**Hand-over after customer visit: small collaborative arm for bench work**

Contract labs and small assembly shops want a six-axis collaborative robot arm that stands between two trays and moves light parts from one to the other. It comes with an electric parallel gripper, two fingers that give way, and a camera that looks down. Most benches have no compressed air. We would list it in our catalogue and expect to sell 2,000 a year.

What they need:
- Payload 3 kg, counting the tool, at 500 mm reach.
- Base, shoulder and elbow turn at 180°/s, the three wrist axes at 360°/s.
- With a customer's own plain tool, the last axis turns without end.
- The hand returns to within 0.05 mm.
- When power fails or the stop is pressed, the arm stays up with its full load. Safety to ISO 10218-1.
- It feels pushes at the tool up to 30 N.
- The gripper takes parts up to 45 mm wide and 0.4 kg, with 20 N at the tips. If a finger lands on a hard tray it yields at least 4 mm and reports it.
- One person lifts it: under 14 kg with gripper, camera and supply lead.
- Indoor use with dust and splashes: IP54 up to the tool face.
- A worn joint can be changed on site.

What it must fit:
- A stand plate 160 mm square, with four M6 bolts and two 5 mm pins on a 110 mm circle.
- Tool face to ISO 9409-1-50-4-M6, with an eight-pin M8 socket giving 24 V beside it.
- Our control box: 48 V, 300 W at most.

This is a premium product. Buyers pay for reliability and a clean look, but they do compare prices.

We have assembly, test and a machine shop with lathes, mills and grinders. Our suppliers cover sheet metal, forging, extrusion, casting, plastics and rubber moulding, circuit boards, springs, gears, bearings, motors, plating and painting.

---

**What the load asks of each joint**

The links are 243.55 and 213.2 mm long, and the wrist adds steps of 85.35 and 92.1 mm. With the tool pointing down, its axis reaches 243.55 + 213.2 + 85.35 = 542 mm from the shoulder. At most, the middle of the tool face is 582 mm away, because the two wrist steps together add √(85.35² + 92.1²) = 126 mm. That is the load case, with the payload centred on the tool face. Centred 100 mm beyond it, the wrist carries 7.5 of its 9 Nm.

| Joint | 3 kg payload | Links (estimate) | Total | Joint rated / peak |
|---|---|---|---|---|
| Shoulder | 3 × 9.81 × 0.582 = 17 Nm | 18 Nm | 35 Nm | 50 / 56 Nm |
| Elbow | 3 × 9.81 × 0.339 = 10 Nm | 7 Nm | 17 Nm | 24 / 28 Nm |
| Wrist | 3 × 9.81 × 0.126 = 3.7 Nm | 1.3 Nm | 5 Nm | 9 / 12 Nm |

**Getting the torque into a slim arm**

1. *A motor in every joint.* Belts from motors in the foot would save arm weight. They would have to pass several turning joints, and a worn joint could not be changed alone.

2. *Three joint sizes: 90, 75 and 63 mm across.* One size for all six would be simpler to buy. But the large motor, gear and bearing set weighs 887 g against 269 g for the small one. Three large sets at the wrists add 1.85 kg, or about 9 Nm at the shoulder. That makes 44 of its 50 Nm, before heavier housings.

3. *Strain wave gears, 101:1.* They are coaxial, leave a hole for cables and have almost no backlash. At 180°/s the motor turns at 3,030 rpm, and in the wrists at 6,060 rpm. The large motor's lasting 0.7 Nm gives 0.7 × 101 = 71 Nm before losses. The medium gives 40 Nm and the small 18 Nm. All leave room for gear loss.

4. *One crossed roller bearing at each output.* It takes thrust and tilt in a single row. A second encoder ring, on a tube fixed to the output, measures the joint itself. Two opposite readers cancel its run-out.

**Staying up without power**

5. *A pin that stops a slipping star.* A disc brake's magnet would have to pull against the whole clamping spring. Here the spring always clamps a steel star between two washers on the motor shaft, and a small pin blocks the star. The solenoid only moves the pin, against about 0.4 N. At friction 0.06 the large brake holds 2 × 0.06 × 400 N × 11.6 mm × 101 = 56 Nm. The others hold 27 and 9 Nm. All exceed the loads above.

6. *Two stop lines.* One alone feeds the solenoids, the other alone feeds the motor drivers. Opening both raises the pins and switches off the bridges, whatever the software does.

**Ten seams that come apart**

7. *Toothed faces drawn together by a two-part clamp.* A ring of axial screws needs a flange wider than the barrel, or access from inside, where the gear sits. The V teeth carry the torque: the large brake may slip only at 134 Nm, which over 17 plain teeth at 34 mm radius is about 232 N each. One wider tooth sets the orientation. Two tangential screws close each clamp.

8. *Stress does not set the walls.* The thinnest neck, on the forearm, has radii of 22 and 20 mm. At the 64 Nm at which the elbow's brake may slip, it sees 64,000 × 22 / 58,300 = 24 MPa; even untreated A356 yields only at about 80 MPa. Stiffness matters more and needs a test.

9. *Seals.* A rubber band with two lips closes each seam. A foam gasket squeezed from 1.5 to 1 mm closes each cap.

**Housings at 2,000 arms a year**

10. *Die-cast A380 for the large, medium and two small housings.* The shape needs draft, ribs and cored bosses. Bearing, gear and motor seats are machined afterwards.

11. *Gravity-cast A356 for the long-neck housing and the elbow piece.* Their hollows are wider than their mouths, so a solid steel core could not be drawn out.

12. *Turned 6061 for foot and arm tubes; moulded PC-ABS for the caps.*

**Feeling a push at the tool**

13. *A four-beam sensing body between wrist and tool plate.* Motor current also shows force, but gear friction hides small pushes. The tool plate stays at least 0.3 mm clear of the flange body; besides the sensing body only a soft O-ring touches both. The connector cover is fixed to the tool side alone.

**Gripping without air**

14. *One gear motor, a pinion and two racks.* Each jaw travels 25 mm, so the tips open to 50 mm. The 20 N acts 120 mm below a rack 48 mm long. Wide open, about 43 mm of it stays in the guide head, and its ends press with about 56 N each. At friction 0.1 that costs 11 N, and the side forces at the teeth and the finger about 2 N more. The pinion needs 2 × 33 N × 9 mm = 0.59 Nm, and the motor gives 0.6 Nm lasting and 0.7 Nm peak. Its brake holds the grip.

15. *Fingers on ball splines.* Each yields 5 mm against a spring, and a proximity sensor watches its disc. The tip is a cranked strip of 420 stainless, 6 × 1.5 mm. At its lower screw hole it sees 20 × 35.6 / 1.35 = 530 MPa, before the hole's notch effect, so it must be hardened; its fatigue life has to be worked out.

**Wires through turning joints**

16. *A tube inside each fast shaft, turning only with the output.* Wires run from board to board and twist in the tubes. As far as the elbow each pole has two contacts: 300 W / 48 V = 6.3 A, or 3.2 A in each 6.5 A contact. Only the last axis has a slip ring. Camera and finger leads hang outside under straps.

17. *300 W for the whole arm, peaks included.* The model still lets the drives draw 10 A for a second, or 480 W. The stop lines take up to 29 W, the drive boards 3 W, the tool's 24 V 14 W, and camera and finger sensors 8 W. That makes 54 W, or about 60 W with converter losses. The control box must share the other 240 W among the six motors, and each drive board must hold its motor to its share; this limit is not in the model yet. The shoulder's 35 Nm at 180°/s are 110 W, which leaves over half for losses and the other joints. The limit costs acceleration, so the speeds are to be tested with it.

**Making**

- Die cast, machined, painted: five housings.
- Gravity cast, machined, painted: long-neck housing, elbow piece.
- Turned and milled: foot, tubes, output flanges, motor shafts, tool flange, most gripper parts.
- Moulded: caps, finger cups, connector cover, camera hood, seam bands.
- Bought: gears, bearings, motors, encoders, solenoids, slip ring, gripper motor, ball splines, connectors, camera.

**Assembly and service**

1. Fit the stator in its housing. Press rotor and bearings on the shaft, lower it in and close with the end shield.
2. Add pin, washers, star, spring and encoder hub from the rear.
3. Add gear, output bearing and output flange from the front, then encoder rings and drive board from the rear.
4. Build up from the foot to the tool flange. At each seam thread the wires, seat the teeth, clamp, then fit ring and band.
5. Plug in the leads and screw on the caps.
6. Fit coupling, connector cover, gripper, fingers and camera. Calibrate.

For service, a joint comes out whole between two seams. Its board lies under the cap.

**Check against the brief**

| Target | Verdict |
|---|---|
| 3 kg at 500 mm | Motor torque met by calculation: 35 of 50, 17 of 24, 5 of 9 Nm; gear life depends on the mean load of the work cycle and is to be tested; reach 542 mm, tool down |
| 180 and 360°/s | Not yet shown: at full speed back-EMF takes up to 44 of the 48 V; the torque left has to be worked out, then tested under load and within 300 W |
| Endless last axis | Met with a plain tool |
| 0.05 mm return | To be tested |
| Stays up | Missed: the holding torque is enough, but the tool face first sinks by up to about 23 mm, and further while the stars slip; stop from full speed to be tested |
| ISO 10218-1 | Missed for now: the elbow can crush a hand; the rest is to be assessed |
| Feels 30 N | To be tested |
| 45 mm parts | Met, 50 mm |
| 20 N, 0.4 kg | 20 N to be tested: wide open it takes nearly all of the motor's lasting 0.6 Nm. 0.4 kg met: at friction 0.3, 20 N holds 1.2 kg |
| Finger yields 4 mm and reports | Met, 5 mm with a sensor |
| Under 14 kg | 12.5 kg estimated; to be checked with the new brakes and the supply lead, which is not in the model |
| IP54 to the tool face | To be tested |
| 160 mm plate | Met: foot 128 mm; its connector reaches 76 mm from the centre, before the lead's plug |
| Stand, tool face, 48 V and 300 W | Stand, tool face and 48 V met; 300 W missed as modelled, with peaks of 480 W: the motors must be held to 240 W, beside 60 W for all else; what the new brakes draw beyond the present 24 W must come off the motors' share |
| 24 V M8 socket | Met; it has no 12 V setting or analogue inputs |
| Joint change on site | Met, but the plugs do not pass the cable tubes, so their contacts must come out first |
| Price | Not costed; to be worked out for 2,000 a year before release |

What must change:
- Each joint can turn up to 1.2°, and at the wrists up to 1.8°, before a star arm meets its pin, and the star then slips until the fall is braked, so the tool face may sink by more than 23 mm and crush a hand under the load. Each joint needs a brake without free travel, though its magnet must pull against the whole clamping spring; its power, length and weight have to be worked out.
- The elbow turns about 160° each way, where wrist 1 meets the shoulder and can crush a hand; only the controller sets this limit. The elbow needs a hard stop that leaves room for a hand. At 124° there would be 213.2 × sin 56° − 45 − 31.5 = 100 mm between wrist 1 and the shoulder, but with the wrists as drawn the gripper meets the shoulder's cap at about 115°. At 180°/s the payload alone brings ½ × 3 × (0.339 × 3.14)² = 1.7 J, so the stop needs a buffer; its angle, size, travel and place have to be worked out.
- The outside leads suit work at the trays, not the joints' whole ranges, and could tear. With this gripper the controller must limit the joints; the angles are still to be set.
- The drives can draw 480 W for a second, but the limit is 300 W. The control box and the drive boards must hold the six motors to 240 W together, less what the new brakes add.

Weak spots I accept:
- The gripper's slots are open, so it is not IP54.
- The tips are for light parts only. A customer who needs the full 3 kg fits another tool.

The model that follows does not yet have the new brakes, the elbow's hard stop, the joint limits for the leads or the power limit, and the arm cannot be released without them.

design.py (build123d, millimetres) builds the pieces and their assembly, and ends with product, the parts list, where each made piece names the folder of its shop programs. Its other words: bodies: what moves as one, the first standing still; joins: how the copies of a body hold; joints: a tree, each at 0 in the pose drawn; stops: copies that meet at the end of a range; couples: gears, screws, belts and cables; followers: pushed along until they touch; springs: their two ends; cables: drawn only; order: each copy with the way it comes from, and how far; show: about six seconds of the product at work; stands: false if it is held, hung or bolted down; mounted: what a wall, door or bench holds; yearly: how many are made in a year; spec: the ratings, loads, sizes and flows of such a product; drives: what moves each axis; tools: tool points with their payload. Part 1 of 4:

FILE: design.py
"""Six-axis collaborative arm, 3 kg payload and 500 mm reach, with a parallel gripper, two floating fingers and a camera."""
import math
from dataclasses import dataclass
from functools import cache

from build123d import *


# ---- Links and pose
SHOULDER_HEIGHT, UPPER_ARM, FOREARM = 151.85, 243.55, 213.2
WRIST_OFFSET, WRIST_STEP, TOOL_REACH = 131.05, 85.35, 92.1
FOREARM_STEP = 93  # from the upper arm's centre line back to the forearm's
FOOT_TURN, UPPER_ARM_LEAN, FOREARM_RISE, TOOL_TURN = 30, 6.7, 23.5, 45

# ---- Fits and screws
PRESS, SLIP, BOND = 0.02, 0.02, 0.025  # on the radius
BEARING_BOND, DOWEL_PRESS = 0.01, 0.02  # on the radius, and off the hole's diameter
LEAD_IN, EDGE_BREAK = 0.4, 0.3
PITCH = {2: 0.4, 2.5: 0.45, 3: 0.5, 4: 0.7, 5: 0.8, 6: 1, 8: 1, 16: 1.5}
CLEAR = {2: 2.4, 2.5: 2.9, 3: 3.4, 4: 4.5, 5: 5.5, 6: 6.6}
CAP_HEAD = {2: (3.8, 1.5), 2.5: (4.5, 2), 3: (5.5, 2.5), 4: (7, 3), 5: (8.5, 4), 6: (10, 5)}  # ISO 4762: head, key
PAN_HEAD = {2: (4, 1.6), 2.5: (5, 2.1), 3: (5.6, 2.4)}  # ISO 7045: head, height
BUTTON_HEAD = {3: (5.7, 2), 4: (7.6, 2.5)}  # ISO 7380: head, key
SUNK_HEAD = 2.24  # ISO 10642: the head in diameters of the thread
RUN_OUT = 3  # pitches of drilled hole under a blind thread

# ---- Toothed V coupling at every seam
FLANK, RIM_LAND, RIM_HEIGHT = 30, 1.5, 1.8
FACE_GAP, TOOTH_TIP, POCKET_DEPTH = 0.1, 0.8, 1.1
KEY_FLAT, KEY_POCKET = 2, 3  # the wide tooth only sets the orientation: its flanks stay 0.25 clear
CLAMP_SPLIT, CLAMP_SIDE, CLAMP_ROOT, CLAMP_THREAD = 0.4, 0.3, 0.2, 8
RING_T, RING_ARC, RING_SIDE = 0.8, 358, 1
BAND_T, BAND_SIDE, BAND_GRIP, BAND_LIP, BAND_LIP_T, BAND_LIP_H = 0.9, 0.6, 0.25, 0.35, 0.35, 1.4

# ---- Inside every joint, with angles counted from the side port
RATIO = 101
WALL, SLEEVE_WALL, NECK_SKIN, NECK_WALL, DIE_DRAFT, BOSS_DRAFT, CAST_STOCK = 2.5, 2.5, 2, 3, 1.5, 0.8, 0.5
POST_ANGLES, PIN_ANGLE, LEAD_ANGLE, GEAR_SCREW_START, GEAR_DOWEL_ANGLE = (30, 150, 270), 210, 90, 15, 120
RIB_W, PIN_RIB_W, PAD_D, LEAD_NOTCH_W, LEAD_NOTCH_DEPTH = 5.6, 7.6, 10, 8, 5
DOWEL_D, DOWEL_L, DOWEL_SEAT = 2.5, 8, 6.5
SEAL_LIP, SEAL_RECESS, FLANGE_SEAL_W, WINDING_STEP, FLANGE_HUB, CAM_HUB, SPLINE_PILOT = 0.8, 3.5, 3, 1.5, 4.5, 3, 1.5
TUBE_START, TUBE_STEP, TUBE_PLAY = 0.2, 0.3, 0.04
SHIELD_T, SHIELD_PILOT, SHIELD_LIP, SHIELD_NOTCH_D, SPRING_GAP = 3, 1.5, 1.2, 10, 1
SPACER_AF, SPACER_THREAD = 4.5, 5  # a spacer's stud goes 2 d into the aluminium
WASHER_T, WASHER_W, CLUTCH_H, BRAKE_FLAT = 1, 4, 2, 0.7
NOSE_STEP, CAM_PRESS, CAM_DOG, DOG_LEAD_IN = 0.5, 4, 6.5, 0.8  # the cam's dogs are on their flats before its bore meets the press seat
HUB_PRESS = 0.003  # of the seat's size: the encoder hub takes the brake spring's force
STAR_T, STAR_ARM_W, STAR_CLEAR = 1.5, (6, 3.5), 3.2  # an arm's root and tip; from its tip to the spacers' axes
PIN_D, PIN_PLAY, PIN_L, PIN_HEAD, PIN_STEM_D, PIN_VENT, PIN_UNDER, PIN_STROKE = 4, 0.03, 20, (9.5, 2), 3, 0.3, 0.5, 2.5
PIN_GUIDE, PIN_HOLE_D, PIN_SPRING, BRAKE_SPRING = 15, 3.8, 7, (3.5, 0.3)
SOLENOID_D, SOLENOID_H, SOLENOID_NOSE, SOLENOID_NUT = 10, 10, (5, 0.5, 5), (8, 2.5)  # nose: thread, pitch, length
PLUNGER_D, PLUNGER_SEAT, PUSH_ROD_D = 4, 1.5, 2
HUB_H, HUB_LIP, RING_H, RING_W, OUTPUT_RING_H, READER_GAP, READER_H = 3.5, 0.8, 2, 4, 1.5, 0.5, 1.5
BOARD_T, BOARD_HOLE, HOLDER_H = 1.6, 2.7, 2
SOCKET_H, PLUG_TOP, LATCH = 4.5, 6.5, (0.35, 3, 3.5)  # locking headers, top entry
WAYS = {"Lamp": 2, "Motor": 3, "Inlet": 4, "Bus": 6, "Trunk": 8, "Signal": 8, "Gauge": 10}
FINE_PITCH, PIN_AMPS = ("Signal", "Gauge"), {2: 6.5, 1.27: 1.5}

# ---- Caps
CAP_ANGLES = (60, 300, 180)
CAP_WALL, CAP_DRAFT, CAP_TILT, CAP_CROWN = 2, 4, 1.5, 1.2
BEAD_OUT, BEAD_H, GASKET_SHEET, GASKET_T = 1.2, 3.2, 1.5, 1
SPIGOT_H, CAP_THREAD, GASKET_EYE = 2, 9, 1.4
BLEND_CROTCH, BLEND_CHEEK = 2.3, 0.3


def tan(degrees):
    return math.tan(math.radians(degrees))


def at_angle(r, degrees, z=0):
    return (r * math.cos(math.radians(degrees)), r * math.sin(math.radians(degrees)), z)


@dataclass(eq=False)
class Module:
    """One size of joint. Z runs from the output seam to the cap, X toward the side port."""
    name: str
    r: float  # barrel
    out: float  # output seam to the side port's axis
    port: float  # joint axis to the side seam
    band: float
    rim: float  # middle of the cap's rim above the side port's axis
    slope: float
    top: float
    corner: float
    cap_screw_r: float
    teeth: int
    bore: float  # radius in the coupling, and of the circular spline
    neck: float
    screw: float
    gear_size: int
    gear_stack: tuple  # flange disc, circular spline, output bearing, flexspline hat
    flange_screws: tuple  # count, length
    flange_dowel: float  # length: through flange and circular spline into the output bearing
    gear_screws: tuple
    cap_screws: tuple  # lengths: beside the port, opposite
    bearing: tuple  # number, bore, outside, width
    seal_w: float
    nose_d: float  # the flange seal's track
    tube_d: float
    motor: tuple  # stator, rotor outside, rotor bore, stack, end winding
    star_arms: int  # so few that the pin has 4 ms to rise between two at full speed
    clutch_spring: tuple  # nested turns, strip, free height, N as fitted
    torque: tuple  # N m: motor lasting, joint rated, joint peak
    speed: float
    grams: tuple  # stator, rotor, circular spline, flexspline, wave generator, inner and outer ring

    def __post_init__(self):
        self.half = self.band / 2
        self.flange_r, self.clamp_r = self.neck + RIM_HEIGHT, self.r - 1.5
        self.head_d = CAP_HEAD[self.screw][0]
        self.clamp_screw_r, self.clamp_seat = self.clamp_r - self.head_d / 2 - 0.7, self.screw + 0.9
        self.pitch_r, self.flange_screw_r = self.gear_size * 1.27, self.bore - self.screw
        self.race_r, self.seat_r = self.bore + 1.5, self.r - 3
        self.gear_screw_r = self.seat_r - self.head_d / 2 - 0.5
        disc, spline, roller, hat = self.gear_stack
        self.z_disc = self.half + 0.25
        self.z_spline = self.z_disc + disc
        self.z_roller = self.z_spline + spline
        self.z_hat = self.z_roller + roller + 1
        self.z_wall = self.z_hat + hat
        self.z_floor = self.z_wall + 2 * self.screw
        self.shaft_r, self.ball_r, self.ball_w = self.bearing[1] / 2, self.bearing[2] / 2, self.bearing[3]
        self.step_r, self.nose_r, self.tube_r = self.shaft_r - 0.5, self.nose_d / 2, self.tube_d / 2
        self.stator_r, self.rotor_r, self.rotor_seat = (d / 2 for d in self.motor[:3])
        self.stack, self.winding = self.motor[3:]
        self.z_front = self.z_wall + self.seal_w + SEAL_LIP
        self.z_stack = self.z_front + self.ball_w + 0.5 + self.winding
        self.z_shield = self.z_stack + self.stack + self.winding + 0.7 + SHIELD_PILOT
        self.z_rear = self.z_shield - SHIELD_PILOT
        self.z_brake = self.z_rear + self.ball_w + SPRING_GAP + SHIELD_LIP + 0.3
        self.z_star = self.z_brake + WASHER_T
        self.z_spring = self.z_star + STAR_T + WASHER_T
        self.z_hub, self.z_pin = self.z_spring + CLUTCH_H, self.z_star - PIN_UNDER
        self.z_cam, self.cam_r = self.z_roller + CAM_HUB, self.nose_r + NOSE_STEP
        self.cam_flat, self.brake_flat = self.cam_r + 0.3, self.step_r - BRAKE_FLAT
        self.z_ring = self.z_hub + HUB_H + RING_H
        self.z_board = self.z_ring + READER_GAP + READER_H
        self.z_parts = self.z_board + BOARD_T
        self.z_tube, self.journal_r, self.holder_r = self.z_parts + 0.5, self.tube_r - TUBE_STEP, self.tube_r + 1.5
        self.spacer = round(self.z_board - self.z_shield - SHIELD_T)
        self.sleeve_r, self.post_r = self.stator_r + SLEEVE_WALL, self.stator_r + 3.5
        self.ring_r, self.board_r, self.wire_r, self.socket_r = self.shaft_r + 3, self.r - 3.5, self.r - 6, self.r / 2 - 1.5
        self.boss_r, self.spigot_d = self.screw + 1, 2 * self.screw
        self.z_rim, self.z_top = self.out + self.rim, self.out + self.top
        self.rim_plane = Plane((0, 0, self.z_rim), x_dir=(1, 0, tan(self.slope)), z_dir=(-tan(self.slope), 0, 1))

    def spigot_floor(self, angle):
        """Where the cap's spigot ends and its screw's thread begins."""
        x, y, _ = at_angle(self.cap_screw_r, angle)
        return (x, y, round(self.z_rim + x * tan(self.slope) - SPIGOT_H, 1))

    def cap_seat(self, angle):
        return at_angle(self.cap_screw_r, angle, self.z_top - 0.5 * self.corner - (4.5 if angle == 180 else 3))


LARGE = Module("Large", r=45, out=61.5, port=58.5, band=9, rim=32, slope=19.5, top=56, corner=10, cap_screw_r=38.5,
               teeth=18, bore=32, neck=34.5, screw=3, gear_size=20, gear_stack=(5, 7.5, 14, 3),
               flange_screws=(12, 20), gear_screws=(12, 25), cap_screws=(16, 35), bearing=(6804, 20, 32, 7),
               seal_w=4, nose_d=16, tube_d=12, motor=(60, 35, 25, 18, 5), flange_dowel=16, star_arms=3, clutch_spring=(4, 0.4, 3.1, 400),
               torque=(0.7, 50, 56), speed=180, grams=(270, 62, 62, 58, 95, 146, 194))
MEDIUM = Module("Medium", r=37.5, out=50, port=49, band=8, rim=28, slope=18.5, top=52, corner=9, cap_screw_r=32,
                teeth=14, bore=25, neck=27, screw=3, gear_size=14, gear_stack=(4, 6, 11, 2.5),
                flange_screws=(8, 16), gear_screws=(6, 20), cap_screws=(20, 35), bearing=(6803, 17, 26, 5),
                seal_w=3, nose_d=14, tube_d=10, motor=(50, 29, 21, 14, 4), flange_dowel=14, star_arms=3, clutch_spring=(5, 0.25, 3.2, 220),
                torque=(0.4, 24, 28), speed=180, grams=(125, 32, 41, 36, 35, 102, 126))
SMALL = Module("Small", r=31.5, out=46, port=WRIST_STEP - 46, band=7.5, rim=26.8, slope=13.5, top=46.5, corner=6, cap_screw_r=27,
               teeth=12, bore=20, neck=22, screw=2.5, gear_size=11, gear_stack=(3.5, 5, 9, 2),
               flange_screws=(6, 12), gear_screws=(6, 16), cap_screws=(20, 25), bearing=(6802, 15, 24, 5),
               seal_w=3, nose_d=12, tube_d=9, motor=(38, 24, 18, 12, 3), flange_dowel=12, star_arms=2, clutch_spring=(3, 0.2, 3.1, 85),
               torque=(0.18, 9, 12), speed=360, grams=(58, 17, 23, 23, 19, 54, 75))

# ---- Foot: four M6 bolts and two 5 mm pins on a 110 circle
FOOT_R, FOOT_RIM, FOOT_CONE_TOP, FOOT_H = 64, 22, 79, SHOULDER_HEIGHT - LARGE.out
FOOT_BOLT_R, FOOT_PIN_D, FOOT_PIN_DEPTH, FOOT_POCKET_R, FOOT_POCKET_W = 55, 5, 8, 6.5, 30
FOOT_ROOM_R, FOOT_ROOM_H, FOOT_RECESS_R, FOOT_RECESS_H, FOOT_COVER_T, FOOT_SCREW_R, FOOT_LEDGE_R = 42.5, 58, 51, 4.5, 1.5, 46, 49.8
FOOT_SEAL = FOOT_RECESS_H + GASKET_T
INLET_ANGLE, INLET_Z, INLET_FACE, INLET_SPOT_D = 135, 14, 62, 22

# ---- Tubes and elbow piece; a flare is its collar and its cone
UPPER_TUBE_R, UPPER_TUBE_L, UPPER_FLARES = 32.5, UPPER_ARM - LARGE.port - MEDIUM.port, ((3, 13), (2, 4.5))
ELBOW_PORT, ELBOW_DROP, ELBOW_WALL = 44.5, FOREARM_STEP - MEDIUM.out, 4
FORE_TUBE_R, FORE_TUBE_L, FORE_FLARES = 26.5, FOREARM - ELBOW_PORT - SMALL.port, ((2, 5), (2, 5))
TUBE_WALL, TUBE_RAMP = 4, 10
LONG_PORT = WRIST_OFFSET - (LARGE.out + LARGE.port - FOREARM_STEP) - SMALL.out

# ---- Tool flange, down from its seam; the face is ISO 9409-1-50-4-M6
TOOL_L = TOOL_REACH - SMALL.out
ISO_BOLT_R, ISO_RECESS_D, ISO_RECESS_H, ISO_PIN_D, ISO_PIN_DEPTH = 25, 31.5, 6, 6, 6
PLATE_RIM, PLATE_T, PLATE_GAP, TOOL_ROOM_R, O_RING = 5.8, 9.5, 0.4, 30.2, (58, 1.5)
WEB_TOP, WEB_T, WEB_BORE = -22.5, 4, 7
SENSOR_R, SENSOR_T, SENSOR_HUB_R, SENSOR_WINDOW_R, BEAM_W, HUB_SCREW_R, SENSOR_SCREW_START = 29.3, 6, 11.5, 20.7, 4.5, 7.8, 30
FLEXURE_R, FLEXURE_T, FLEXURE_L, FLEXURE_SLOT = 22, 0.9, 18, 2.5  # a leaf across the outer end of each square beam
TOOL_BOARD_R, TOOL_POST_R, TOOL_POST_ANGLES, SHORT_SPACER, LEAD_HOLE_D = 19.3, 15.8, (90, 210, 330), 5, 3
TOOL_SOCKETS = {"bus": (0, 0, "Inlet"), "gauges": (8, 0, "Gauge"), "tool": (9, 270, "Signal")}
GAUGE, GAUGE_R = (3.8, 2.6, 0.4), 15.2  # one on each face of a beam, next to the hub
LOCATOR_D, LOCATOR_L, LOCATOR_SEAT, HUB_LOCATOR, RIM_LOCATOR = 4, 8, 4.5, (8, [180]), (ISO_BOLT_R, [60])  # dowels
M8_Z, M8_FACE, M8_SPOT_D, M8_PIN_R = -16.7, 30.8, 12, 1.7  # the hexagon clears the cover at any angle

# ---- Gripper, down from the tool face; the jaws run along X and the lamp faces -Y
COLLAR_R, COUPLING_H, COUPLING_BORE, COUPLING_SEAT, WIRE_HOLE_D, WIRE_HOLE_Z = 37.5, 16.5, 22, 8.5, 4, -8.5
COUPLING_SPIGOT_D = 31.4  # 31.5 d9 in the ISO 9409-1 recess: its play takes up the scatter of the dowel's two holes
TOOL_DOWEL_L, TOOL_DOWEL_SEAT, TOOL_DOWEL_PRESS = 10, 5, 0.04  # an h8 pin: tight in the coupling's blind hole, free in the tool plate
BODY_SCREW_R, BODY_SCREW_ANGLES, BODY_POCKET_W, BODY_POCKET_FLOOR = 31.5, (30, 150, 210, 330), 16, 26.8
BODY_LOCATORS = (BODY_SCREW_R, [60, 180])
COLLAR_END, WAIST_R, WAIST_Z, BULGE_R, BULGE_Z, BODY_END = -32.5, 26.5, (-52, -69), 37, -88, -98
BOARD_BAY_R, BOARD_BAY_Z, MOTOR_BAY_R, GRIP_BOARD_R, GRIP_POST_R, GRIP_POST_ANGLES = 24, -38, 16, 23, 19.5, (90, 210, 330)
GRIP_SOCKETS = {"tool": (8.5, 90, "Inlet"), "motor": (12, 0, "Signal"), "lamp": (12, 270, "Lamp")}
LAMP_D, LAMP_L = 8, 6  # half round
HEAD_R, HEAD_END, HEAD_PILOT, GUIDE_PLATE_T, HEAD_SCREW_R, HEAD_SCREW_ANGLES, GUIDE_PLAY = 35, -110, 2, 2, 28, (60, 120, 240, 300), 0.02
GEAR_MODULE, PINION_TEETH, RACK_H, RACK_BACK, RACK_X, RACK_SCREWS_X, RACK_SCREW_Y = 1, 18, 8, 18.5, (-24, 24), (-10.5, -3.5), -13.6
MOTOR_D, MOTOR_L, MOTOR_BOSS_D, MOTOR_SHAFT_D, MOTOR_SCREW_R, MOTOR_SEAT = 26, 58, 10, 6, 9.5, 2.5
PINION_H, PINION_ROOM, BACKLASH, KEYWAY, RACK_GAPS, TONGUE = 7.6, 28, 0.08, (2, 4), (-6, 6), (41, 3, 1.5)
RACK_SIDE_PLAY = 0.04  # on each flank of a rack's tongue, and at its back
FINGER_X, JAW_TRAVEL = 34, 11.5
JAW_OVERTRAVEL = 1.9  # free way of each jaw after the tips meet; a tip bends 1.3 at 20 N
JAW_RANGE = (JAW_TRAVEL - 25, JAW_TRAVEL)  # the tips open to 50
CARRIER_X, CARRIER_Y, CARRIER_Z, CARRIER_KNEES, CARRIER_BOSS_W, CARRIER_SEAT = (-42.5, 0.5), (-17.8, 7), (-121.5, -112.3), (-27, -13), 6, 4
POD_R, POD_SEAM, POD_END, POD_NECK_R, POD_NECK_END, POD_WALL = 20.5, -133, -171.5, 7, -177, 2
LID_STUB_D, LID_STUB_H, LID_SKIRT, POD_SCREW_ANGLES, POD_PLUG_ANGLE, POD_PLUG_Z = 8, 8, 6, (0, 90, 180, 270), 135, -129
LID_ROOM_R, LID_ROOF, LID_FLAT, POD_PLUG_D, SENSOR_PLUG_L, FINGER_SPRING, SPRING_PILOT = 15, -126, 3.5, 5, 11, (10, 0.8), 2.5
POD_SCREW_DROP, POD_COUNTERSINK = 3.5, 4.8  # the heads lie under the cups' skin, so the jaws close to the ends of their slots
STEM_D, STEM_STEP, STEM_END = 10, -183.5, -193.5
STEM_START, STEM_SEAT, STEM_SCREW_Z, STEM_TRAVEL, STEM_DISC_D, STEM_DISC_T = -175.5, -182, -179, 5, 34, 2.5
SPLINE_D, SPLINE_GROOVE, SPLINE_NUT, SPLINE_KEY, SPLINE_THREAD, POD_RIB = 6, 0.5, (12, 21), (0.7, 2, 6), 7, 1.2  # ball spline
TIP_T, TIP_W, TIP_BEND_R, TIP_KNEES, TIP_END, TIP_SCREWS_Z = 1.5, 6, 2.5, (-198.5, -214), -228.5, (-186.3, -190.9)
COVER_W, COVER_TOP, COVER_END, COVER_FRONT, COVER_STEP, COVER_SCREW = 29, 38.5, -11.5, 48.5, 41.5, (10.5, -5.5)
COVER_BEVEL, COVER_GROOVE, COVER_PANEL = 3.5, (17, 32, 0.8), (11, 26)
HOOD_W, HOOD_Y, HOOD_Z, HOOD_SCREW, HOOD_PAD = 45, (-81, -34), (-111, -75), (-52, -83), (34, 14, 2)
BRACKET_Y, BRACKET_Z, BRACKET_SCREW, BRACKET_SEAT = (-58, -32), (-93, -77), (7, -88), 9
CAMERA, CAMERA_Y, CAMERA_SCREW, CAMERA_LEAD_Y, CAMERA_LEAD_HOLE = (39, 30, 25), -53, (14.5, -44), -42, 5
SHELL_WALL, COVER_FLAT, CAMERA_LEAD_SLOT = 2, 34.5, 3.2
SHELL_DRAFT = 0.6  # the sides of hood, cover and cups lean
SHUT_OFF = 3  # the hood's open back and the step in the cover's rim lean, where the mould's halves shut on each other
SHELL_FILLET, RIB_FILLET, BRACKET_CHAMFER = 1, 0.6, 1.2  # inside the mouldings; the bracket clears the hood's fillets
STRAP_T, STRAP_W, STRAP_LOBE, STRAP_ALONG, GRIP_STRAP_Z, GRIP_STRAP_ANGLE = 2.5, 11, 14, 46, -65.5, 140
OUTSIDE_D, FERRITE_D, FERRITE_L = 3, 9, 24


# ================================================================ Sketches and features that many pieces share
def half_section(*corners):
    """Half of a round piece's section, from corners (r, z); a third number chamfers the corner, or rounds it if negative."""
    with BuildSketch(Plane.XZ) as section:
        with BuildLine():
            Polyline(*[c[:2] for c in corners], close=True)
        make_face()
        for r, z, size in (c for c in corners if len(c) == 3):
            corner = section.vertices().sort_by_distance((r, z, 0))[0]
            chamfer(corner, size) if size > 0 else fillet(corner, -size)
    return section.sketch


def ring_section(inner, outer, z0, z1, edge=None):
    more = (edge,) if edge else ()
    return half_section((inner, z0, *more), (outer, z0, *more), (outer, z1, *more), (inner, z1, *more))


def turned(*sections):
    with BuildPart() as piece:
        for section in sections:
            revolve(section, Axis.Z)
    return piece.part


def facing(at, outward):
    """A place on a face, with its Z pointing out of the material."""
    return Location(Plane(at, z_dir=outward))


def bore(places, d, depth):
    with Locations(*places):
        Cylinder(d / 2, depth, align=(Align.CENTER, Align.CENTER, Align.MAX), mode=Mode.SUBTRACT)


def counterbore(places, d, height):
    """Clears the room above each place."""
    with Locations(*places):
        Cylinder(d / 2, height, align=STANDING, mode=Mode.SUBTRACT)


def countersink(places, d):
    with Locations(*places):
        Cone(0, d / 2, d / 2, align=(Align.CENTER, Align.CENTER, Align.MAX), mode=Mode.SUBTRACT)


def tap(places, d, depth):
    bore(places, d, depth)
    bore(places, d - PITCH[d], depth + RUN_OUT * PITCH[d])


def circle_of(r, z, angles, way=1):
    return [facing(at_angle(r, a, z), (0, 0, way)) for a in angles]


def spaced(count, start=0):
    return [start + k * 360 / count for k in range(count)]


def radial(r, angle, z):
    return facing(at_angle(r, angle, z), at_angle(1, angle))


STANDING = (Align.CENTER, Align.CENTER, Align.MIN)
FLIP = Rot(180, 0, 0)


# ================================================================ Coupling
def v_flange(j, face, seam=0, way=1):
    """Corners of a coupling flange, from its bore round the rim to the end of its neck."""
    corners = [(j.bore, face), (j.flange_r, face), (j.flange_r, RIM_LAND), (j.neck, RIM_LAND + RIM_HEIGHT * tan(FLANK)), (j.neck, j.half)]
    return [(r, seam + way * s) for r, s in corners]


@cache
def tooth_prisms(j, key=KEY_POCKET):
    """The V of every pocket, which is also its tooth; the first is wider by key and sets the orientation."""
    with BuildPart() as prisms:
        for angle in spaced(j.teeth):
            flat, rise = key / 2 * (angle == 0), POCKET_DEPTH + 2 * FACE_GAP
            wide = flat + rise / tan(FLANK)
            with BuildSketch(Plane(at_angle(j.bore - 1.5, angle, -POCKET_DEPTH), x_dir=at_angle(1, angle + 90), z_dir=at_angle(1, angle))):
                Polygon(*([(-flat, 0), (flat, 0)] if flat else [(0, 0)]), (wide, rise), (-wide, rise), align=None)
            extrude(amount=j.flange_r - j.bore + 2.5)
    return prisms.part


@cache
def tooth_gaps(j):
    with BuildPart() as gaps:
        revolve(ring_section(j.bore - 0.5, j.flange_r + 0.5, -TOOTH_TIP - 0.1, FACE_GAP), Axis.Z)
        add(tooth_prisms(j, KEY_FLAT), mode=Mode.SUBTRACT)
    return gaps.part


def shoulder_chamfer(j, seam=0, way=1):
    """Ends of the chamfer on the shoulder beside a seam band; it runs out past a casting's skin."""
    return [(j.r - EDGE_BREAK, seam + way * j.half), (j.r + EDGE_BREAK, seam + way * (j.half + 2 * EDGE_BREAK))]


def shoulder_edge(j, way):
    """The ring that this chamfer takes off."""
    start, end = shoulder_chamfer(j, way=way)
    return turned(half_section(start, end, (end[0], start[1])))


def clamp_section(j):
    side, lip, root = j.half - CLAMP_SIDE, j.neck + 0.3, j.flange_r + CLAMP_ROOT
    mouth, floor = (RIM_LAND + (j.flange_r - r) * tan(FLANK) for r in (lip, root))
    return half_section((lip, -side), (j.clamp_r, -side), (j.clamp_r, side), (lip, side),
                        (lip, mouth), (root, floor), (root, -floor), (lip, -mouth))


def clamp_screw_seat(j):
    return facing((j.clamp_screw_r, j.clamp_seat, 0), (0, 1, 0))


def make_clamp_half(j):
    with BuildPart() as clamp:
        revolve(clamp_section(j), Axis.Z, 180)
        split(bisect_by=Plane.XZ.offset(-CLAMP_SPLIT), keep=Keep.BOTTOM)
        bore([clamp_screw_seat(j)], CLEAR[j.screw], j.clamp_seat)
        with BuildSketch(Plane.XZ.offset(-j.clamp_seat)):
            SlotCenterPoint((j.clamp_r, 0), (j.clamp_screw_r, 0), j.head_d + 0.5)
        extrude(amount=-j.r, mode=Mode.SUBTRACT)
        tap([facing((-j.clamp_screw_r, CLAMP_SPLIT, 0), (0, -1, 0))], j.screw, CLAMP_THREAD)
    return clamp.part


def make_sliding_ring(j):
    with BuildPart() as ring:
        revolve(ring_section(j.clamp_r, j.clamp_r + RING_T, RING_SIDE - j.half, j.half - RING_SIDE), Axis.Z, RING_ARC)
    return ring.part


def band_side(j):
    """Corners of one side of the band's section, from its inside round the lip to its outside."""
    inner, back, lip = j.clamp_r + RING_T - BAND_GRIP, j.half - BAND_SIDE, j.half + BAND_LIP
    outer = inner + BAND_T
    return [(inner, j.half - RING_SIDE), (outer - BAND_LIP_H, lip - BAND_LIP_T), (outer - BAND_LIP_H, lip), (outer, back)]


def make_seam_band(j):
    """Drawn free. Its back is narrower than the groove and is stretched over the sliding ring; two slanted lips bend against the shoulders."""
    with BuildPart() as band:
        revolve(half_section(*band_side(j), *[(r, -z) for r, z in band_side(j)[::-1]]), Axis.Z)
    return band.part


# ================================================================ Housing
def port_seam(j, port=None):
    return Location(Plane((port or j.port, 0, j.out), x_dir=(0, 0, 1), z_dir=(1, 0, 0)))


def port_blend(j):
    """The faces that lead tangentially from the side port into the barrel: tight in the crotches, wide at the cheeks."""
    r, cheek, faces = j.r, BLEND_CHEEK * j.r, []
    for side in (1, -1):
        rims = []
        for up in (1, -1):
            rows = [[(x0, side * r, j.out + up * z0), (x1, side * r, j.out + up * z1), (x1, 0, j.out + up * z1)]
                    for (x0, z0), (x1, z1) in (((cheek, 0), (r + BLEND_CROTCH, r)), ((0, 0), (r, r)), ((0, cheek), (r, r + BLEND_CROTCH)))]
            faces.append(Face.make_bezier_surface(rows, [[1, math.sqrt(0.5), 1]] * 3))
            rims.append(Edge.make_bezier(*[row[0] for row in rows]))
        faces.append(Face(Wire([*rims, Edge.make_line(rims[0] @ 1, rims[1] @ 1)])))
    return faces


@cache
def housing_skin(j, port, stock=0):
    r, cheek, shoulder = j.r, BLEND_CHEEK * j.r, port - j.half + stock
    far = cheek + 2 * (r + BLEND_CROTCH - cheek)
    with BuildPart() as barrel:
        with Locations(Pos(0, 0, j.half - stock) * Rot(0, 0, 180)):
            Cylinder(r, j.z_top, align=STANDING)
        with BuildSketch(Plane.XZ.shift_origin((0, 0, j.out))):
            Polygon((0, cheek), (0, -cheek), (2 * r, -far), (2 * r, far), align=None)
        extrude(amount=2 * r, both=True, mode=Mode.SUBTRACT)
    with BuildPart() as neck:
        with Locations(Plane.YZ.shift_origin((0, 0, j.out))):
            Cylinder(r, shoulder, align=STANDING)
        with BuildSketch(Plane.XZ.shift_origin((0, 0, j.out))):
            Polygon((cheek, 0), (far, 2 * r), (-1, 2 * r), (-1, -2 * r), (far, -2 * r), align=None)
        extrude(amount=2 * r, both=True, mode=Mode.SUBTRACT)
    outside = [*barrel.faces().filter_by(GeomType.CYLINDER), *barrel.faces().filter_by(Axis.Z), *port_blend(j),
               *neck.faces().filter_by(GeomType.CYLINDER), *neck.faces().filter_by(Axis.X)]
    with BuildPart() as skin:
        add(Solid(Shell(outside)))
        split(bisect_by=j.rim_plane.offset(stock), keep=Keep.BOTTOM)
    return skin.part


def inner_wall(j, z):
    return j.r - WALL - (j.z_rim + j.r * tan(j.slope) - z) * tan(DIE_DRAFT)


@cache
def housing_room(j, stock=CAST_STOCK):
    """The room under the cap as cast: motor sleeve, bearing boss, four ribs and three cap bosses stand in it."""
    lean, top = tan(DIE_DRAFT), j.z_top + 2
    sleeve_top, ledge, boss_top = j.z_shield + CAST_STOCK, j.z_stack + stock, j.z_front + j.ball_w - 0.5
    seat, step, hub = j.stator_r - stock + 0.2, j.stator_r - WINDING_STEP, j.ball_r + 2.5
    with BuildPart() as room:
        revolve(half_section((0, j.z_front + stock), (j.ball_r - stock - 0.2, j.z_front + stock), (j.ball_r - stock + 0.1, boss_top),
                             (hub - 0.2, boss_top), (hub, j.z_floor, -0.8), (step - 0.4, j.z_floor, -0.8), (step, ledge),
                             (seat - (sleeve_top - ledge) * lean, ledge), (seat, sleeve_top), (j.sleeve_r, sleeve_top),
                             (j.sleeve_r + (sleeve_top - j.z_floor) * lean, j.z_floor, -0.8), (inner_wall(j, j.z_floor), j.z_floor, -0.8),
                             (inner_wall(j, top), top), (0, top)), Axis.Z)
        with BuildSketch(Plane.XY.offset(sleeve_top)):
            for angles, width in ((POST_ANGLES, RIB_W), ([PIN_ANGLE], PIN_RIB_W)):
                with Locations(*[Rot(0, 0, a) * Pos(j.post_r + 6, 0) for a in angles]):
                    Rectangle(17, width)
        extrude(amount=j.z_floor - sleeve_top - 1, taper=-DIE_DRAFT, mode=Mode.SUBTRACT)
        for angle in CAP_ANGLES:
            height = j.spigot_floor(angle)[2] + 3 * SPIGOT_H
            with BuildSketch(Plane.XY.offset(height)):
                with Locations(Rot(0, 0, angle) * Pos(j.cap_screw_r + 5, 0)):
                    SlotCenterToCenter(10, j.spigot_d + 1.2)
            extrude(amount=j.z_floor - height - 1, taper=-BOSS_DRAFT, mode=Mode.SUBTRACT)
        # Webs tie the cap bosses to the sleeve
        with BuildSketch(Plane.XY.offset(j.z_shield - 1)):
            with Locations(*[Rot(0, 0, a) * Pos(j.stator_r + 7, 0) for a in CAP_ANGLES]):
                Rectangle(12, j.spigot_d)
        extrude(amount=j.z_floor - j.z_shield, taper=-BOSS_DRAFT, mode=Mode.SUBTRACT)
    return room.part


def barrel_section(j):
    """What a room in the side port stays out of: the gear's case, and the room under the cap."""
    return half_section((0, 0), (j.r, 0), (j.r, j.z_floor + 1), (inner_wall(j, j.z_floor + 1), j.z_floor + 1), (inner_wall(j, j.z_top), j.z_top), (0, j.z_top))


@cache
def port_room(j):
    """The cable way from the side seam to the room under the cap."""
    with BuildPart() as room:
        with Locations(port_seam(j) * Pos(0, 0, 1) * FLIP):
            Cone(j.bore, j.bore - j.port * tan(DIE_DRAFT), j.port, align=STANDING)
        revolve(barrel_section(j), Axis.Z, mode=Mode.SUBTRACT)
    return room.part


@cache
def port_pockets(j):
    """Four pockets that core out a short neck between its skin and the cable way."""
    inner, outer, lean = j.flange_r + 0.7, j.r - NECK_SKIN, j.port * tan(DIE_DRAFT)
    mouth = port_seam(j) * Pos(0, 0, 1 - j.half)
    with BuildPart() as pockets:
        with Locations(mouth):
            add(turned(half_section((inner, 0), (outer, 0), (outer - lean, -j.port), (inner + lean, -j.port))))
        for turn in (45, 135):
            with BuildSketch(Plane(mouth)):
                Rectangle(3 * j.r, NECK_SKIN, rotation=turn)
            extrude(amount=-j.port, taper=-DIE_DRAFT, mode=Mode.SUBTRACT)
        split(bisect_by=Plane.YZ.offset(0.55 * j.r))
        Cylinder(j.r, j.z_top, align=STANDING, mode=Mode.SUBTRACT)
    return pockets.part


@cache
def neck_room(j, port, past=1):
    """The hollow of a long neck."""
    inner, shoulder = j.r - NECK_WALL, -j.half - NECK_WALL
    with BuildPart() as room:
        with Locations(port_seam(j, port)):
            add(turned(half_section((0, past), (j.bore, past), (j.bore, shoulder), (inner, shoulder, -3), (inner, 1 - port), (0, 1 - port))))
        revolve(barrel_section(j), Axis.Z, mode=Mode.SUBTRACT)
        split(bisect_by=Plane.YZ.offset(0.62 * j.r))
    return room.part


def boss_cores(j):
    """Tapered holes that core out the roots of the cap bosses and of the brake pin's rib from the gear's side."""
    mouth = j.z_wall - 1.5
    with BuildPart() as cores:
        with Locations(*circle_of(j.cap_screw_r - 2.2, mouth, CAP_ANGLES)):
            Cone(2, 1.4, 12.5, align=STANDING)
        with Locations(pin_place(j, mouth)):
            Cone(2, 1.4, min(16, spring_floor(j) - WALL - mouth), align=STANDING)
    return cores.part


def gear_bore(j):
    """Corners of the seats for output bearing and shaft seal, from the front."""
    seal, lip, throat = j.shaft_r + 3, j.z_wall + j.seal_w, j.shaft_r + 2.3
    return [(j.seat_r + LEAD_IN, j.half), (j.seat_r, j.half + LEAD_IN), (j.seat_r, j.z_wall), (seal + LEAD_IN, j.z_wall),
            (seal, j.z_wall + LEAD_IN), (seal, lip), (throat, lip), (throat, j.z_front)]


def motor_bore(j):
    """Corners of the seats for stator and front bearing, from the rear."""
    step, boss_top = j.stator_r - WINDING_STEP - 0.5, j.z_front + j.ball_w - 0.5
    return [(j.stator_r + LEAD_IN, j.z_shield), (j.stator_r, j.z_shield - LEAD_IN), (j.stator_r, j.z_stack), (step, j.z_stack),
            (j.ball_r + LEAD_IN + 0.5, boss_top + 0.5), (j.ball_r + BEARING_BOND, boss_top - LEAD_IN), (j.ball_r + BEARING_BOND, j.z_front), (j.shaft_r + 1.5, j.z_front)]


def gear_screw_places(j, z):
    return circle_of(j.gear_screw_r, z, spaced(j.gear_screws[0], GEAR_SCREW_START), -1)


def gear_thread_depth(j):
    return j.z_floor - j.z_wall + 2.5


def pin_place(j, z):
    return Rot(0, 0, PIN_ANGLE) * Pos(j.post_r, 0, z)


def spring_floor(j):
    return j.z_pin - PIN_L - PIN_SPRING


def make_housing(j, port=None):
    port = port or j.port
    with BuildPart() as housing:
        add(housing_skin(j, port))
        with Locations(port_seam(j, port)):
            add(turned(half_section((0, -FACE_GAP), *v_flange(j, FACE_GAP, way=-1)[1:-1], (j.neck, -j.half - 1), (0, -j.half - 1))))
            add([tooth_prisms(j), shoulder_edge(j, -1)], mode=Mode.SUBTRACT)
        add([housing_room(j), boss_cores(j), shoulder_edge(j, 1)], mode=Mode.SUBTRACT)
        add([port_room(j), port_pockets(j)] if port == j.port else neck_room(j, port), mode=Mode.SUBTRACT)
        revolve(half_section((0, j.half), *gear_bore(j), (0, j.z_front)), Axis.Z, mode=Mode.SUBTRACT)
        revolve(half_section((0, j.z_shield + 1), (j.sleeve_r + 0.6, j.z_shield + 1), (j.sleeve_r + 0.6, j.z_shield), *motor_bore(j), (0, j.z_front)),
                Axis.Z, mode=Mode.SUBTRACT)
        # Gear screws and dowel
        tap(gear_screw_places(j, j.z_wall), j.screw, gear_thread_depth(j))
        bore(circle_of(j.gear_screw_r, j.z_wall, [GEAR_DOWEL_ANGLE], -1), DOWEL_D - DOWEL_PRESS, DOWEL_SEAT)
        # Pads for the end shield, its threads, the brake pin's guide, its spring's hole and the motor leads' notch
        counterbore(circle_of(j.post_r, j.z_shield, (*POST_ANGLES, PIN_ANGLE)), PAD_D, 1)
        tap(circle_of(j.post_r, j.z_shield, POST_ANGLES), 2.5, SPACER_THREAD + 1)
        bore([pin_place(j, j.z_shield)], PIN_D, PIN_GUIDE)
        bore([pin_place(j, j.z_shield)], PIN_HOLE_D, j.z_shield - spring_floor(j))
        with BuildSketch(Plane.XY.offset(j.z_shield - LEAD_NOTCH_DEPTH)):
            with Locations(Rot(0, 0, LEAD_ANGLE) * Pos(j.stator_r + 1, 0)):
                SlotCenterToCenter(4, LEAD_NOTCH_W)
        extrude(amount=LEAD_NOTCH_DEPTH, mode=Mode.SUBTRACT)
        # Cap screws
        seats = [j.spigot_floor(a) for a in CAP_ANGLES]
        counterbore(seats, j.spigot_d, 2 * SPIGOT_H)
        tap(seats, j.screw, CAP_THREAD)
    return housing.part


# ================================================================ Cap
def cap_dome(j, wall=0):
    low, high, corner = -j.r * tan(j.slope) - 4, j.top - j.rim - wall, j.corner - wall
    side = lambda z: j.r + 0.1 - wall - z * tan(CAP_DRAFT)
    with BuildPart() as dome:
        with BuildSketch(Plane.XZ) as section:
            with BuildLine():
                edge = (side(high - 1.5 * CAP_CROWN), high - 1.5 * CAP_CROWN)
                Polyline((0, high), (0, low), (side(low), low), edge)
                TangentArc((0, high), edge, tangent=(1, 0))
            make_face()
            fillet(section.vertices().sort_by_distance((*edge, 0))[0], corner)
        revolve(axis=Axis.Z)
    return Pos(0, 0, j.z_rim) * Rot(0, -CAP_TILT, 0) * dome.part


def make_cap(j):
    seat_plane, recess_r = j.rim_plane.offset(GASKET_T), PAN_HEAD[j.screw][0] / 2 + 0.3
    with BuildPart() as room:
        add(cap_dome(j, CAP_WALL))
        for angle in CAP_ANGLES:
            z = j.cap_seat(angle)[2]
            with Locations(at_angle(j.cap_screw_r, angle)):
                add(turned(half_section((0, j.out), (j.spigot_d / 2 + 0.5, j.out), (j.spigot_d / 2 + 1, z - 2.5), (recess_r + 1.3, z - 2),
                                        (recess_r + 1.6, j.z_top + 2), (0, j.z_top + 2))), mode=Mode.SUBTRACT)
        with BuildSketch(Plane.XY.offset(j.out)):  # webs from the bosses to the wall
            with Locations(*[Rot(0, 0, a) * Pos(j.cap_screw_r + 5, 0) for a in CAP_ANGLES]):
                Rectangle(10, j.spigot_d - 1)
        extrude(amount=j.top + 2, taper=-SHELL_DRAFT, mode=Mode.SUBTRACT)
    with BuildPart() as cap:
        # Bead along the rim
        with Locations((0, 0, j.z_rim)):
            Cone(j.r + BEAD_OUT + 0.4, j.r + BEAD_OUT - 0.4, 50)
        split(bisect_by=seat_plane.offset(BEAD_H), keep=Keep.BOTTOM)
        fillet(cap.faces().sort_by(Axis.Z)[-1].edges(), 0.8)
        add(cap_dome(j))
        add(room.part, mode=Mode.SUBTRACT)
        split(bisect_by=seat_plane, keep=Keep.TOP)
        # Spigots that locate the cap and limit the gasket's squeeze, screw holes and head recesses
        for angle in CAP_ANGLES:
            floor, seat, hole = j.spigot_floor(angle)[2], j.cap_seat(angle)[2], CLEAR[j.screw] / 2
            with Locations(j.spigot_floor(angle)):
                Cone(j.spigot_d / 2 - 0.15, j.spigot_d / 2 - 0.05, SPIGOT_H + 2.5, align=STANDING)
            with Locations(at_angle(j.cap_screw_r, angle)):
                add(turned(half_section((0, floor - 1), (hole - 0.1, floor - 1), (hole - 0.1 + (seat - floor + 1) * tan(0.55), seat), (recess_r, seat),
                                        (recess_r + 0.2, j.z_top + 2), (0, j.z_top + 2))), mode=Mode.SUBTRACT)
    return cap.part


def make_cap_gasket(j):
    """Cut from closed-cell EPDM foam with an adhesive back. Three eyes locate it on the cap's spigots, and it is stuck to the cap on the bench."""
    stretch, hole = math.hypot(1, tan(j.slope)), j.spigot_d / 2
    eyes = [Pos(x * stretch + (GASKET_T - GASKET_SHEET / 2) * tan(j.slope), y) for x, y, _ in map(j.spigot_floor, CAP_ANGLES)]
    with BuildSketch() as opening:
        Ellipse((j.r - WALL) * stretch, j.r - WALL)
        with Locations(*eyes):
            Circle(hole + GASKET_EYE, mode=Mode.SUBTRACT)
        fillet(opening.edges().filter_by(GeomType.ELLIPSE).vertices().group_by(Axis.X)[:-1], 0.8)
    with BuildPart() as gasket:
        with BuildSketch():
            Ellipse((j.r + 0.9) * stretch, j.r + 0.9)
            add(opening.sketch, mode=Mode.SUBTRACT)
            with Locations(*eyes):
                Ellipse(hole * stretch, hole, mode=Mode.SUBTRACT)
        extrude(amount=GASKET_SHEET)
    return gasket.part


# ================================================================ Made pieces inside a joint
def output_flange_section(j):
    lip, seal, seat = j.z_spline + SPLINE_PILOT, j.nose_r + 3, j.z_spline - SEAL_RECESS
    return half_section((j.tube_r - 1, -TOOTH_TIP, LEAD_IN), *v_flange(j, -TOOTH_TIP)[1:-1], (j.neck, lip, 0.3), (j.bore, lip, LEAD_IN), (j.bore, j.z_spline),
                        (seal, j.z_spline, LEAD_IN), (seal, seat), (j.tube_r + BOND, seat, LEAD_IN), (j.tube_r + BOND, TUBE_START), (j.tube_r - 1, TUBE_START))


def flange_screw_places(j, z):
    return circle_of(j.flange_screw_r, z, spaced(j.flange_screws[0], 180 / j.flange_screws[0]), -1)


def make_output_flange(j):
    with BuildPart() as flange:
        revolve(output_flange_section(j), Axis.Z)
        revolve(ring_section(j.nose_r + FLANGE_HUB, j.bore, -TOOTH_TIP, j.z_disc), Axis.Z, mode=Mode.SUBTRACT)
        add(tooth_gaps(j), mode=Mode.SUBTRACT)
        bore(flange_screw_places(j, j.z_disc), CLEAR[j.screw], j.z_spline)
        bore(circle_of(j.flange_screw_r, j.z_disc, [0], -1), DOWEL_D - DOWEL_PRESS, j.z_spline)
    return flange.part


def cable_tube_section(j):
    """The output encoder's ring sits on the shoulder, and the journal behind it runs in the cable holder."""
    inner, shoulder = j.tube_r - 1, j.z_ring - OUTPUT_RING_H
    return half_section((inner, TUBE_START, 0.3), (j.tube_r, TUBE_START, 0.3), (j.tube_r, shoulder), (j.journal_r, shoulder),
                        (j.journal_r, j.z_tube, 0.3), (inner, j.z_tube, 0.2))


def make_cable_tube(j):
    with BuildPart() as tube:
        revolve(cable_tube_section(j), Axis.Z)
    return tube.part


def shaft_seats(j):
    """The ground seats as (r, from, to): flange seal, the cam's pilot and its press seat, front bearing (k5), rotor, rear bearing (k5), encoder hub."""
    journal, grip = j.shaft_r + 0.003, j.z_cam - CAM_PRESS
    return [(j.nose_r, j.z_spline - SEAL_RECESS + 0.4, j.z_spline), (j.cam_r - SLIP, j.z_spline, grip), (j.cam_r + PRESS, grip, j.z_cam),
            (journal, j.z_cam, j.z_front + j.ball_w), (j.rotor_seat + PRESS, j.z_stack, j.z_stack + j.stack + LEAD_IN), (journal, j.z_rear, j.z_brake),
            (round(j.step_r * (1 + HUB_PRESS), 3), j.z_brake, j.z_hub + HUB_H - HUB_LIP)]


def motor_shaft_section(j, stock=0):
    seats = [(r + stock, *ends) for r, *ends in shaft_seats(j)]
    (nose, front, _), (pilot, start, grip), (tight, _, cam), (journal, _, collar), (seat, _, stack_end), _, (step, _, rear) = seats
    hole, shoulder, stop = j.tube_r + 0.5, j.shaft_r + 1.2, j.rotor_seat + 1
    return half_section((hole, front), (nose, front, 0.3 + stock), (nose, start + stock), (pilot, start + NOSE_STEP + stock),
                        (pilot, grip), (tight, grip + 0.3), (tight, cam), (journal, cam, 0.3 + stock), (journal, collar), (shoulder, collar), (shoulder, collar + 1),
                        (stop, collar + 1), (stop, j.z_stack), (seat, j.z_stack), (seat, stack_end - stock / tan(30)),
                        (shoulder, stack_end + (j.rotor_seat - shoulder) / tan(30)), (shoulder, j.z_rear),
                        (journal, j.z_rear), (journal, j.z_brake, 0.1 + stock), (step, j.z_brake), (step, rear, 0.3 + stock), (hole, rear))


def make_motor_shaft(j):
    with BuildPart() as shaft:
        revolve(motor_shaft_section(j), Axis.Z)
        # Two flats drive the wave generator, and two the friction washers
        for flat, z, length in ((j.cam_flat, j.z_cam, CAM_DOG + 0.5), (j.brake_flat, j.z_brake, j.z_ring - j.z_brake)):
            with Locations(*[Rot(0, 0, a) * Pos(flat, 0, z) for a in spaced(2)]):
                Box(j.shaft_r, 2 * j.shaft_r, length, align=(Align.MIN, Align.CENTER, Align.MIN), mode=Mode.SUBTRACT)
    return shaft.part


def end_shield_section(j):
    pilot, rim, top, lip = j.stator_r - SLIP, j.post_r + RIB_W / 2, j.z_shield + SHIELD_T, j.z_rear + j.ball_w + SPRING_GAP
    return half_section((j.ball_r, j.z_rear, LEAD_IN), (pilot, j.z_rear, LEAD_IN), (pilot, j.z_shield), (rim, j.z_shield), (rim, top), (j.ball_r + 2.5, top),
                        (j.ball_r + 2.5, lip + SHIELD_LIP, LEAD_IN), (j.shaft_r + 2, lip + SHIELD_LIP), (j.shaft_r + 2, lip), (j.ball_r, lip))


def shield_notches(j):
    """Room for the harness, the motor leads, the cap bosses and the brake pin."""
    roots = [*[(j.sleeve_r, a) for a in (0, LEAD_ANGLE, *CAP_ANGLES)], (j.post_r - PIN_D / 2 - 0.5, PIN_ANGLE)]
    return [at_angle(r + SHIELD_NOTCH_D / 2, a, j.z_shield + SHIELD_T) for r, a in roots]

def make_end_shield(j):
    top = j.z_shield + SHIELD_T
    with BuildPart() as shield:
        revolve(end_shield_section(j), Axis.Z)
        bore(shield_notches(j), SHIELD_NOTCH_D, SHIELD_T)
        bore(circle_of(j.post_r, top, POST_ANGLES), CLEAR[2.5], SHIELD_T)
    return shield.part


def make_brake_star(j):
    """The arms taper, so that they are light and spring when they strike the pin."""
    hub, tip, (root_w, tip_w) = j.step_r + WASHER_W, j.post_r - STAR_CLEAR, STAR_ARM_W
    with BuildPart() as star:
        with BuildSketch() as outline:
            with PolarLocations(0, j.star_arms):
                Polygon((hub - 1, -root_w / 2), (tip, -tip_w / 2), (tip, tip_w / 2), (hub - 1, root_w / 2), align=None)
            Circle(hub)
            fillet([v for v in outline.vertices() if abs(Vector(v).length - hub) < 0.01], 2)
            fillet([v for v in outline.vertices() if Vector(v).length > tip], 0.4)
            Circle(j.step_r + 0.15, mode=Mode.SUBTRACT)
        extrude(amount=STAR_T)
    return star.part


ROD_END = -SOLENOID_NOSE[2] - PIN_STROKE
PIN_TOP = SMALL.z_parts + ROD_END - SMALL.z_pin


def brake_pin_section(stock=0):
    shank, head = PIN_D / 2 - PIN_PLAY + stock, PIN_HEAD[0] / 2
    return half_section((0, -PIN_L), (shank, -PIN_L, 0.2 + stock), (shank, -PIN_HEAD[1], -1), (head, -PIN_HEAD[1]), (head, 0),
                        (PIN_STEM_D / 2, 0, -1), (PIN_STEM_D / 2, PIN_TOP), (0, PIN_TOP))


def make_brake_pin():
    """It slides in the housing alone. The spring lifts its sharp-edged head into the star's path; a flat lets the air past."""
    with BuildPart() as pin:
        revolve(brake_pin_section(), Axis.Z)
        with Locations((PIN_VENT - PIN_D / 2, 0, -2 * PIN_HEAD[1])):
            Box(PIN_D, PIN_D, PIN_L, align=(Align.MAX, Align.CENTER, Align.MAX), mode=Mode.SUBTRACT)
    return pin.part


def make_friction_washer(j):
    with BuildPart() as washer:
        Cylinder(j.step_r + WASHER_W, WASHER_T, align=STANDING)
        with BuildSketch():
            Circle(j.step_r + 0.12)
            Rectangle(2 * (j.brake_flat + 0.12), 3 * j.step_r, mode=Mode.INTERSECT)
        extrude(amount=WASHER_T, mode=Mode.SUBTRACT)
    return washer.part


def encoder_hub_section(j):
    """Its underside presses the brake's wave spring."""
    top = j.z_hub + HUB_H
    return half_section((j.step_r, j.z_hub, 0.3), (j.ring_r + RING_W, j.z_hub), (j.ring_r + RING_W, top), (j.ring_r - BOND, top),
                        (j.ring_r - BOND, top + 1.5, 0.3), (j.ring_r - 1.2, top + 1.5), (j.ring_r - 1.2, top), (j.tube_r + 0.5, top),
                        (j.tube_r + 0.5, top - HUB_LIP), (j.step_r, top - HUB_LIP))


def make_encoder_hub(j):
    with BuildPart() as hub:
        revolve(encoder_hub_section(j), Axis.Z)
    return hub.part


def make_drive_board(j):
    with BuildPart() as board:
        with BuildSketch():
            Circle(j.board_r)
            Circle(j.holder_r, mode=Mode.SUBTRACT)
            with Locations(*[at_angle(j.cap_screw_r, a) for a in CAP_ANGLES], at_angle(j.wire_r + 1.5, 0), at_angle(j.wire_r + 1.5, LEAD_ANGLE)):
                Circle(j.boss_r + 0.9, mode=Mode.SUBTRACT)
            with Locations(*[at_angle(j.post_r, a) for a in POST_ANGLES]):
                Circle(BOARD_HOLE / 2, mode=Mode.SUBTRACT)
            with Locations(at_angle(j.post_r, PIN_ANGLE)):
                Circle(SOLENOID_NOSE[0] / 2 + 0.1, mode=Mode.SUBTRACT)
        extrude(amount=BOARD_T)
    return board.part


def cable_holder_section(j, stock=0):
    r, hole = j.holder_r, j.journal_r + TUBE_PLAY - stock
    return half_section((hole - stock / 2, -BOARD_T - 1), (r - 0.16, -BOARD_T - 1, 0.3), (r - 0.13, 0), (r + 1.5, 0), (r + 1.45, HOLDER_H, -0.5), (hole, HOLDER_H, -0.5))


def make_cable_holder(j):
    """The cable tube's rear bearing: it keeps the encoder ring centred under the board's readers."""
    with BuildPart() as holder:
        revolve(cable_holder_section(j), Axis.Z)
    return holder.part


# ================================================================ Foot, tubes and elbow piece
def foot_section():
    j = LARGE
    return half_section((FOOT_RECESS_R, 0, LEAD_IN), (FOOT_R, 0, 0.8), (FOOT_R, FOOT_RIM, -10), (j.r, FOOT_CONE_TOP, -15), (j.r, FOOT_H - j.half, EDGE_BREAK),
                        *v_flange(j, FACE_GAP, FOOT_H, -1)[::-1], (j.bore, FOOT_CONE_TOP), (FOOT_ROOM_R, FOOT_ROOM_H), (FOOT_ROOM_R, FOOT_SEAL),
                        (FOOT_LEDGE_R, FOOT_SEAL), (FOOT_LEDGE_R, FOOT_RECESS_H), (FOOT_RECESS_R, FOOT_RECESS_H))


def foot_pin_places():
    return circle_of(FOOT_BOLT_R, 0, spaced(2, INLET_ANGLE + 90), -1)


def foot_pockets():
    """Room for the bolts' heads: a square corner with a round root."""
    with BuildSketch(Plane.XY.offset(FOOT_RIM)) as pockets:
        with PolarLocations(FOOT_BOLT_R + (FOOT_POCKET_W / 2 - FOOT_POCKET_R) * math.sqrt(2), 4):
            RectangleRounded(FOOT_POCKET_W, FOOT_POCKET_W, FOOT_POCKET_R, rotation=45)
    return pockets.sketch


def make_foot():
    with BuildPart() as foot:
        revolve(foot_section(), Axis.Z)
        with Locations((0, 0, FOOT_H)):
            add(tooth_prisms(LARGE), mode=Mode.SUBTRACT)
        extrude(foot_pockets(), FOOT_H, mode=Mode.SUBTRACT)
        bore(circle_of(FOOT_BOLT_R, FOOT_RIM, spaced(4)), CLEAR[6], FOOT_RIM)
        bore(foot_pin_places(), FOOT_PIN_D, FOOT_PIN_DEPTH)
        tap(circle_of(FOOT_SCREW_R, FOOT_SEAL, spaced(4), -1), 3, 7.5)
        inlet = [radial(INLET_FACE, INLET_ANGLE, INLET_Z)]
        counterbore(inlet, INLET_SPOT_D, 5)
        tap(inlet, 16, 10)
        bore(inlet, 16 - PITCH[16], INLET_FACE - FOOT_ROOM_R + 2)
    return foot.part


def make_foot_cover():
    with BuildPart() as cover:
        Cylinder(FOOT_RECESS_R - 0.3, FOOT_COVER_T, align=STANDING)
        with PolarLocations(FOOT_SCREW_R, 4):
            Hole(CLEAR[3] / 2)
    return cover.part


def make_foot_gasket():  # closed-cell EPDM foam
    with BuildPart() as gasket:
        revolve(ring_section(FOOT_ROOM_R - 0.5, FOOT_LEDGE_R - 0.4, 0, GASKET_SHEET), Axis.Z)
        with PolarLocations(FOOT_SCREW_R, 4):
            Hole(CLEAR[3] / 2)
    return gasket.part


def tube_ramp(j, flare):
    """How far from the seam the bore leaves the coupling's size, and reaches the tube's."""
    throat = j.half + flare[0] + flare[1] / 2
    return throat - 3, throat + TUBE_RAMP


def tube_section(r, length, ends, flares):
    sides = []
    for j, (collar, cone), seam, way in zip(ends, flares, (0, length), (1, -1)):
        at = lambda s: seam + way * s
        near, far = tube_ramp(j, (collar, cone))
        sides.append([(r - TUBE_WALL, at(far)), (j.bore, at(near)), *v_flange(j, -TOOTH_TIP, seam, way), (j.r, at(j.half), EDGE_BREAK),
                      (j.r, at(j.half + collar), -2), (r, at(j.half + collar + cone), -4)])
    return half_section(*sides[0], *sides[1][::-1])


def upper_tube_section():
    return tube_section(UPPER_TUBE_R, UPPER_TUBE_L, (LARGE, MEDIUM), UPPER_FLARES)


def fore_tube_section():
    return tube_section(FORE_TUBE_R, FORE_TUBE_L, (SMALL, SMALL), FORE_FLARES)


def make_upper_arm_tube():
    with BuildPart() as tube:
        revolve(upper_tube_section(), Axis.Z)
        add(tooth_gaps(LARGE), mode=Mode.SUBTRACT)
        with Locations(Pos(0, 0, UPPER_TUBE_L) * FLIP):
            add(tooth_gaps(MEDIUM), mode=Mode.SUBTRACT)
    return tube.part


def make_forearm_tube():
    with BuildPart() as tube:
        revolve(fore_tube_section(), Axis.Z)
        with Locations(Pos(), Pos(0, 0, FORE_TUBE_L) * FLIP):
            add(tooth_gaps(SMALL), mode=Mode.SUBTRACT)
    return tube.part


ELBOW_SEAM = Location(Plane((ELBOW_PORT, 0, -ELBOW_DROP), x_dir=(0, 0, -1), z_dir=(1, 0, 0)))


@cache
def elbow_bend(wall=0):
    """A quarter bend that narrows from the elbow joint's size to the wrist's."""
    end, top = ELBOW_PORT - SMALL.half, -MEDIUM.half
    with BuildPart() as bend:
        for turn in range(0, 91, 15):
            c, s = at_angle(1, turn)[:2]
            inner, outer = (Vector(end - (end - way * MEDIUM.r) * c, 0, top - (ELBOW_DROP + top - way * SMALL.r) * s) for way in (1, -1))
            with BuildSketch(Plane((inner + outer) / 2, x_dir=inner - outer, z_dir=(inner - outer).cross(Vector(0, 1, 0)))):
                Circle((inner - outer).length / 2 - wall)
        loft()
    return bend.part


@cache
def elbow_room(past=1):
    with BuildPart() as room:
        add(elbow_bend(ELBOW_WALL))
        split(bisect_by=Plane.XY.offset(-MEDIUM.half - ELBOW_WALL), keep=Keep.BOTTOM)
        split(bisect_by=Plane(ELBOW_SEAM).offset(-SMALL.half - ELBOW_WALL), keep=Keep.BOTTOM)
        for j, seam in ((MEDIUM, Pos()), (SMALL, ELBOW_SEAM)):
            with Locations(seam * Pos(0, 0, -j.half - ELBOW_WALL - 2)):
                Cylinder(j.bore, j.half + ELBOW_WALL + 2 + past, align=STANDING)
    return room.part
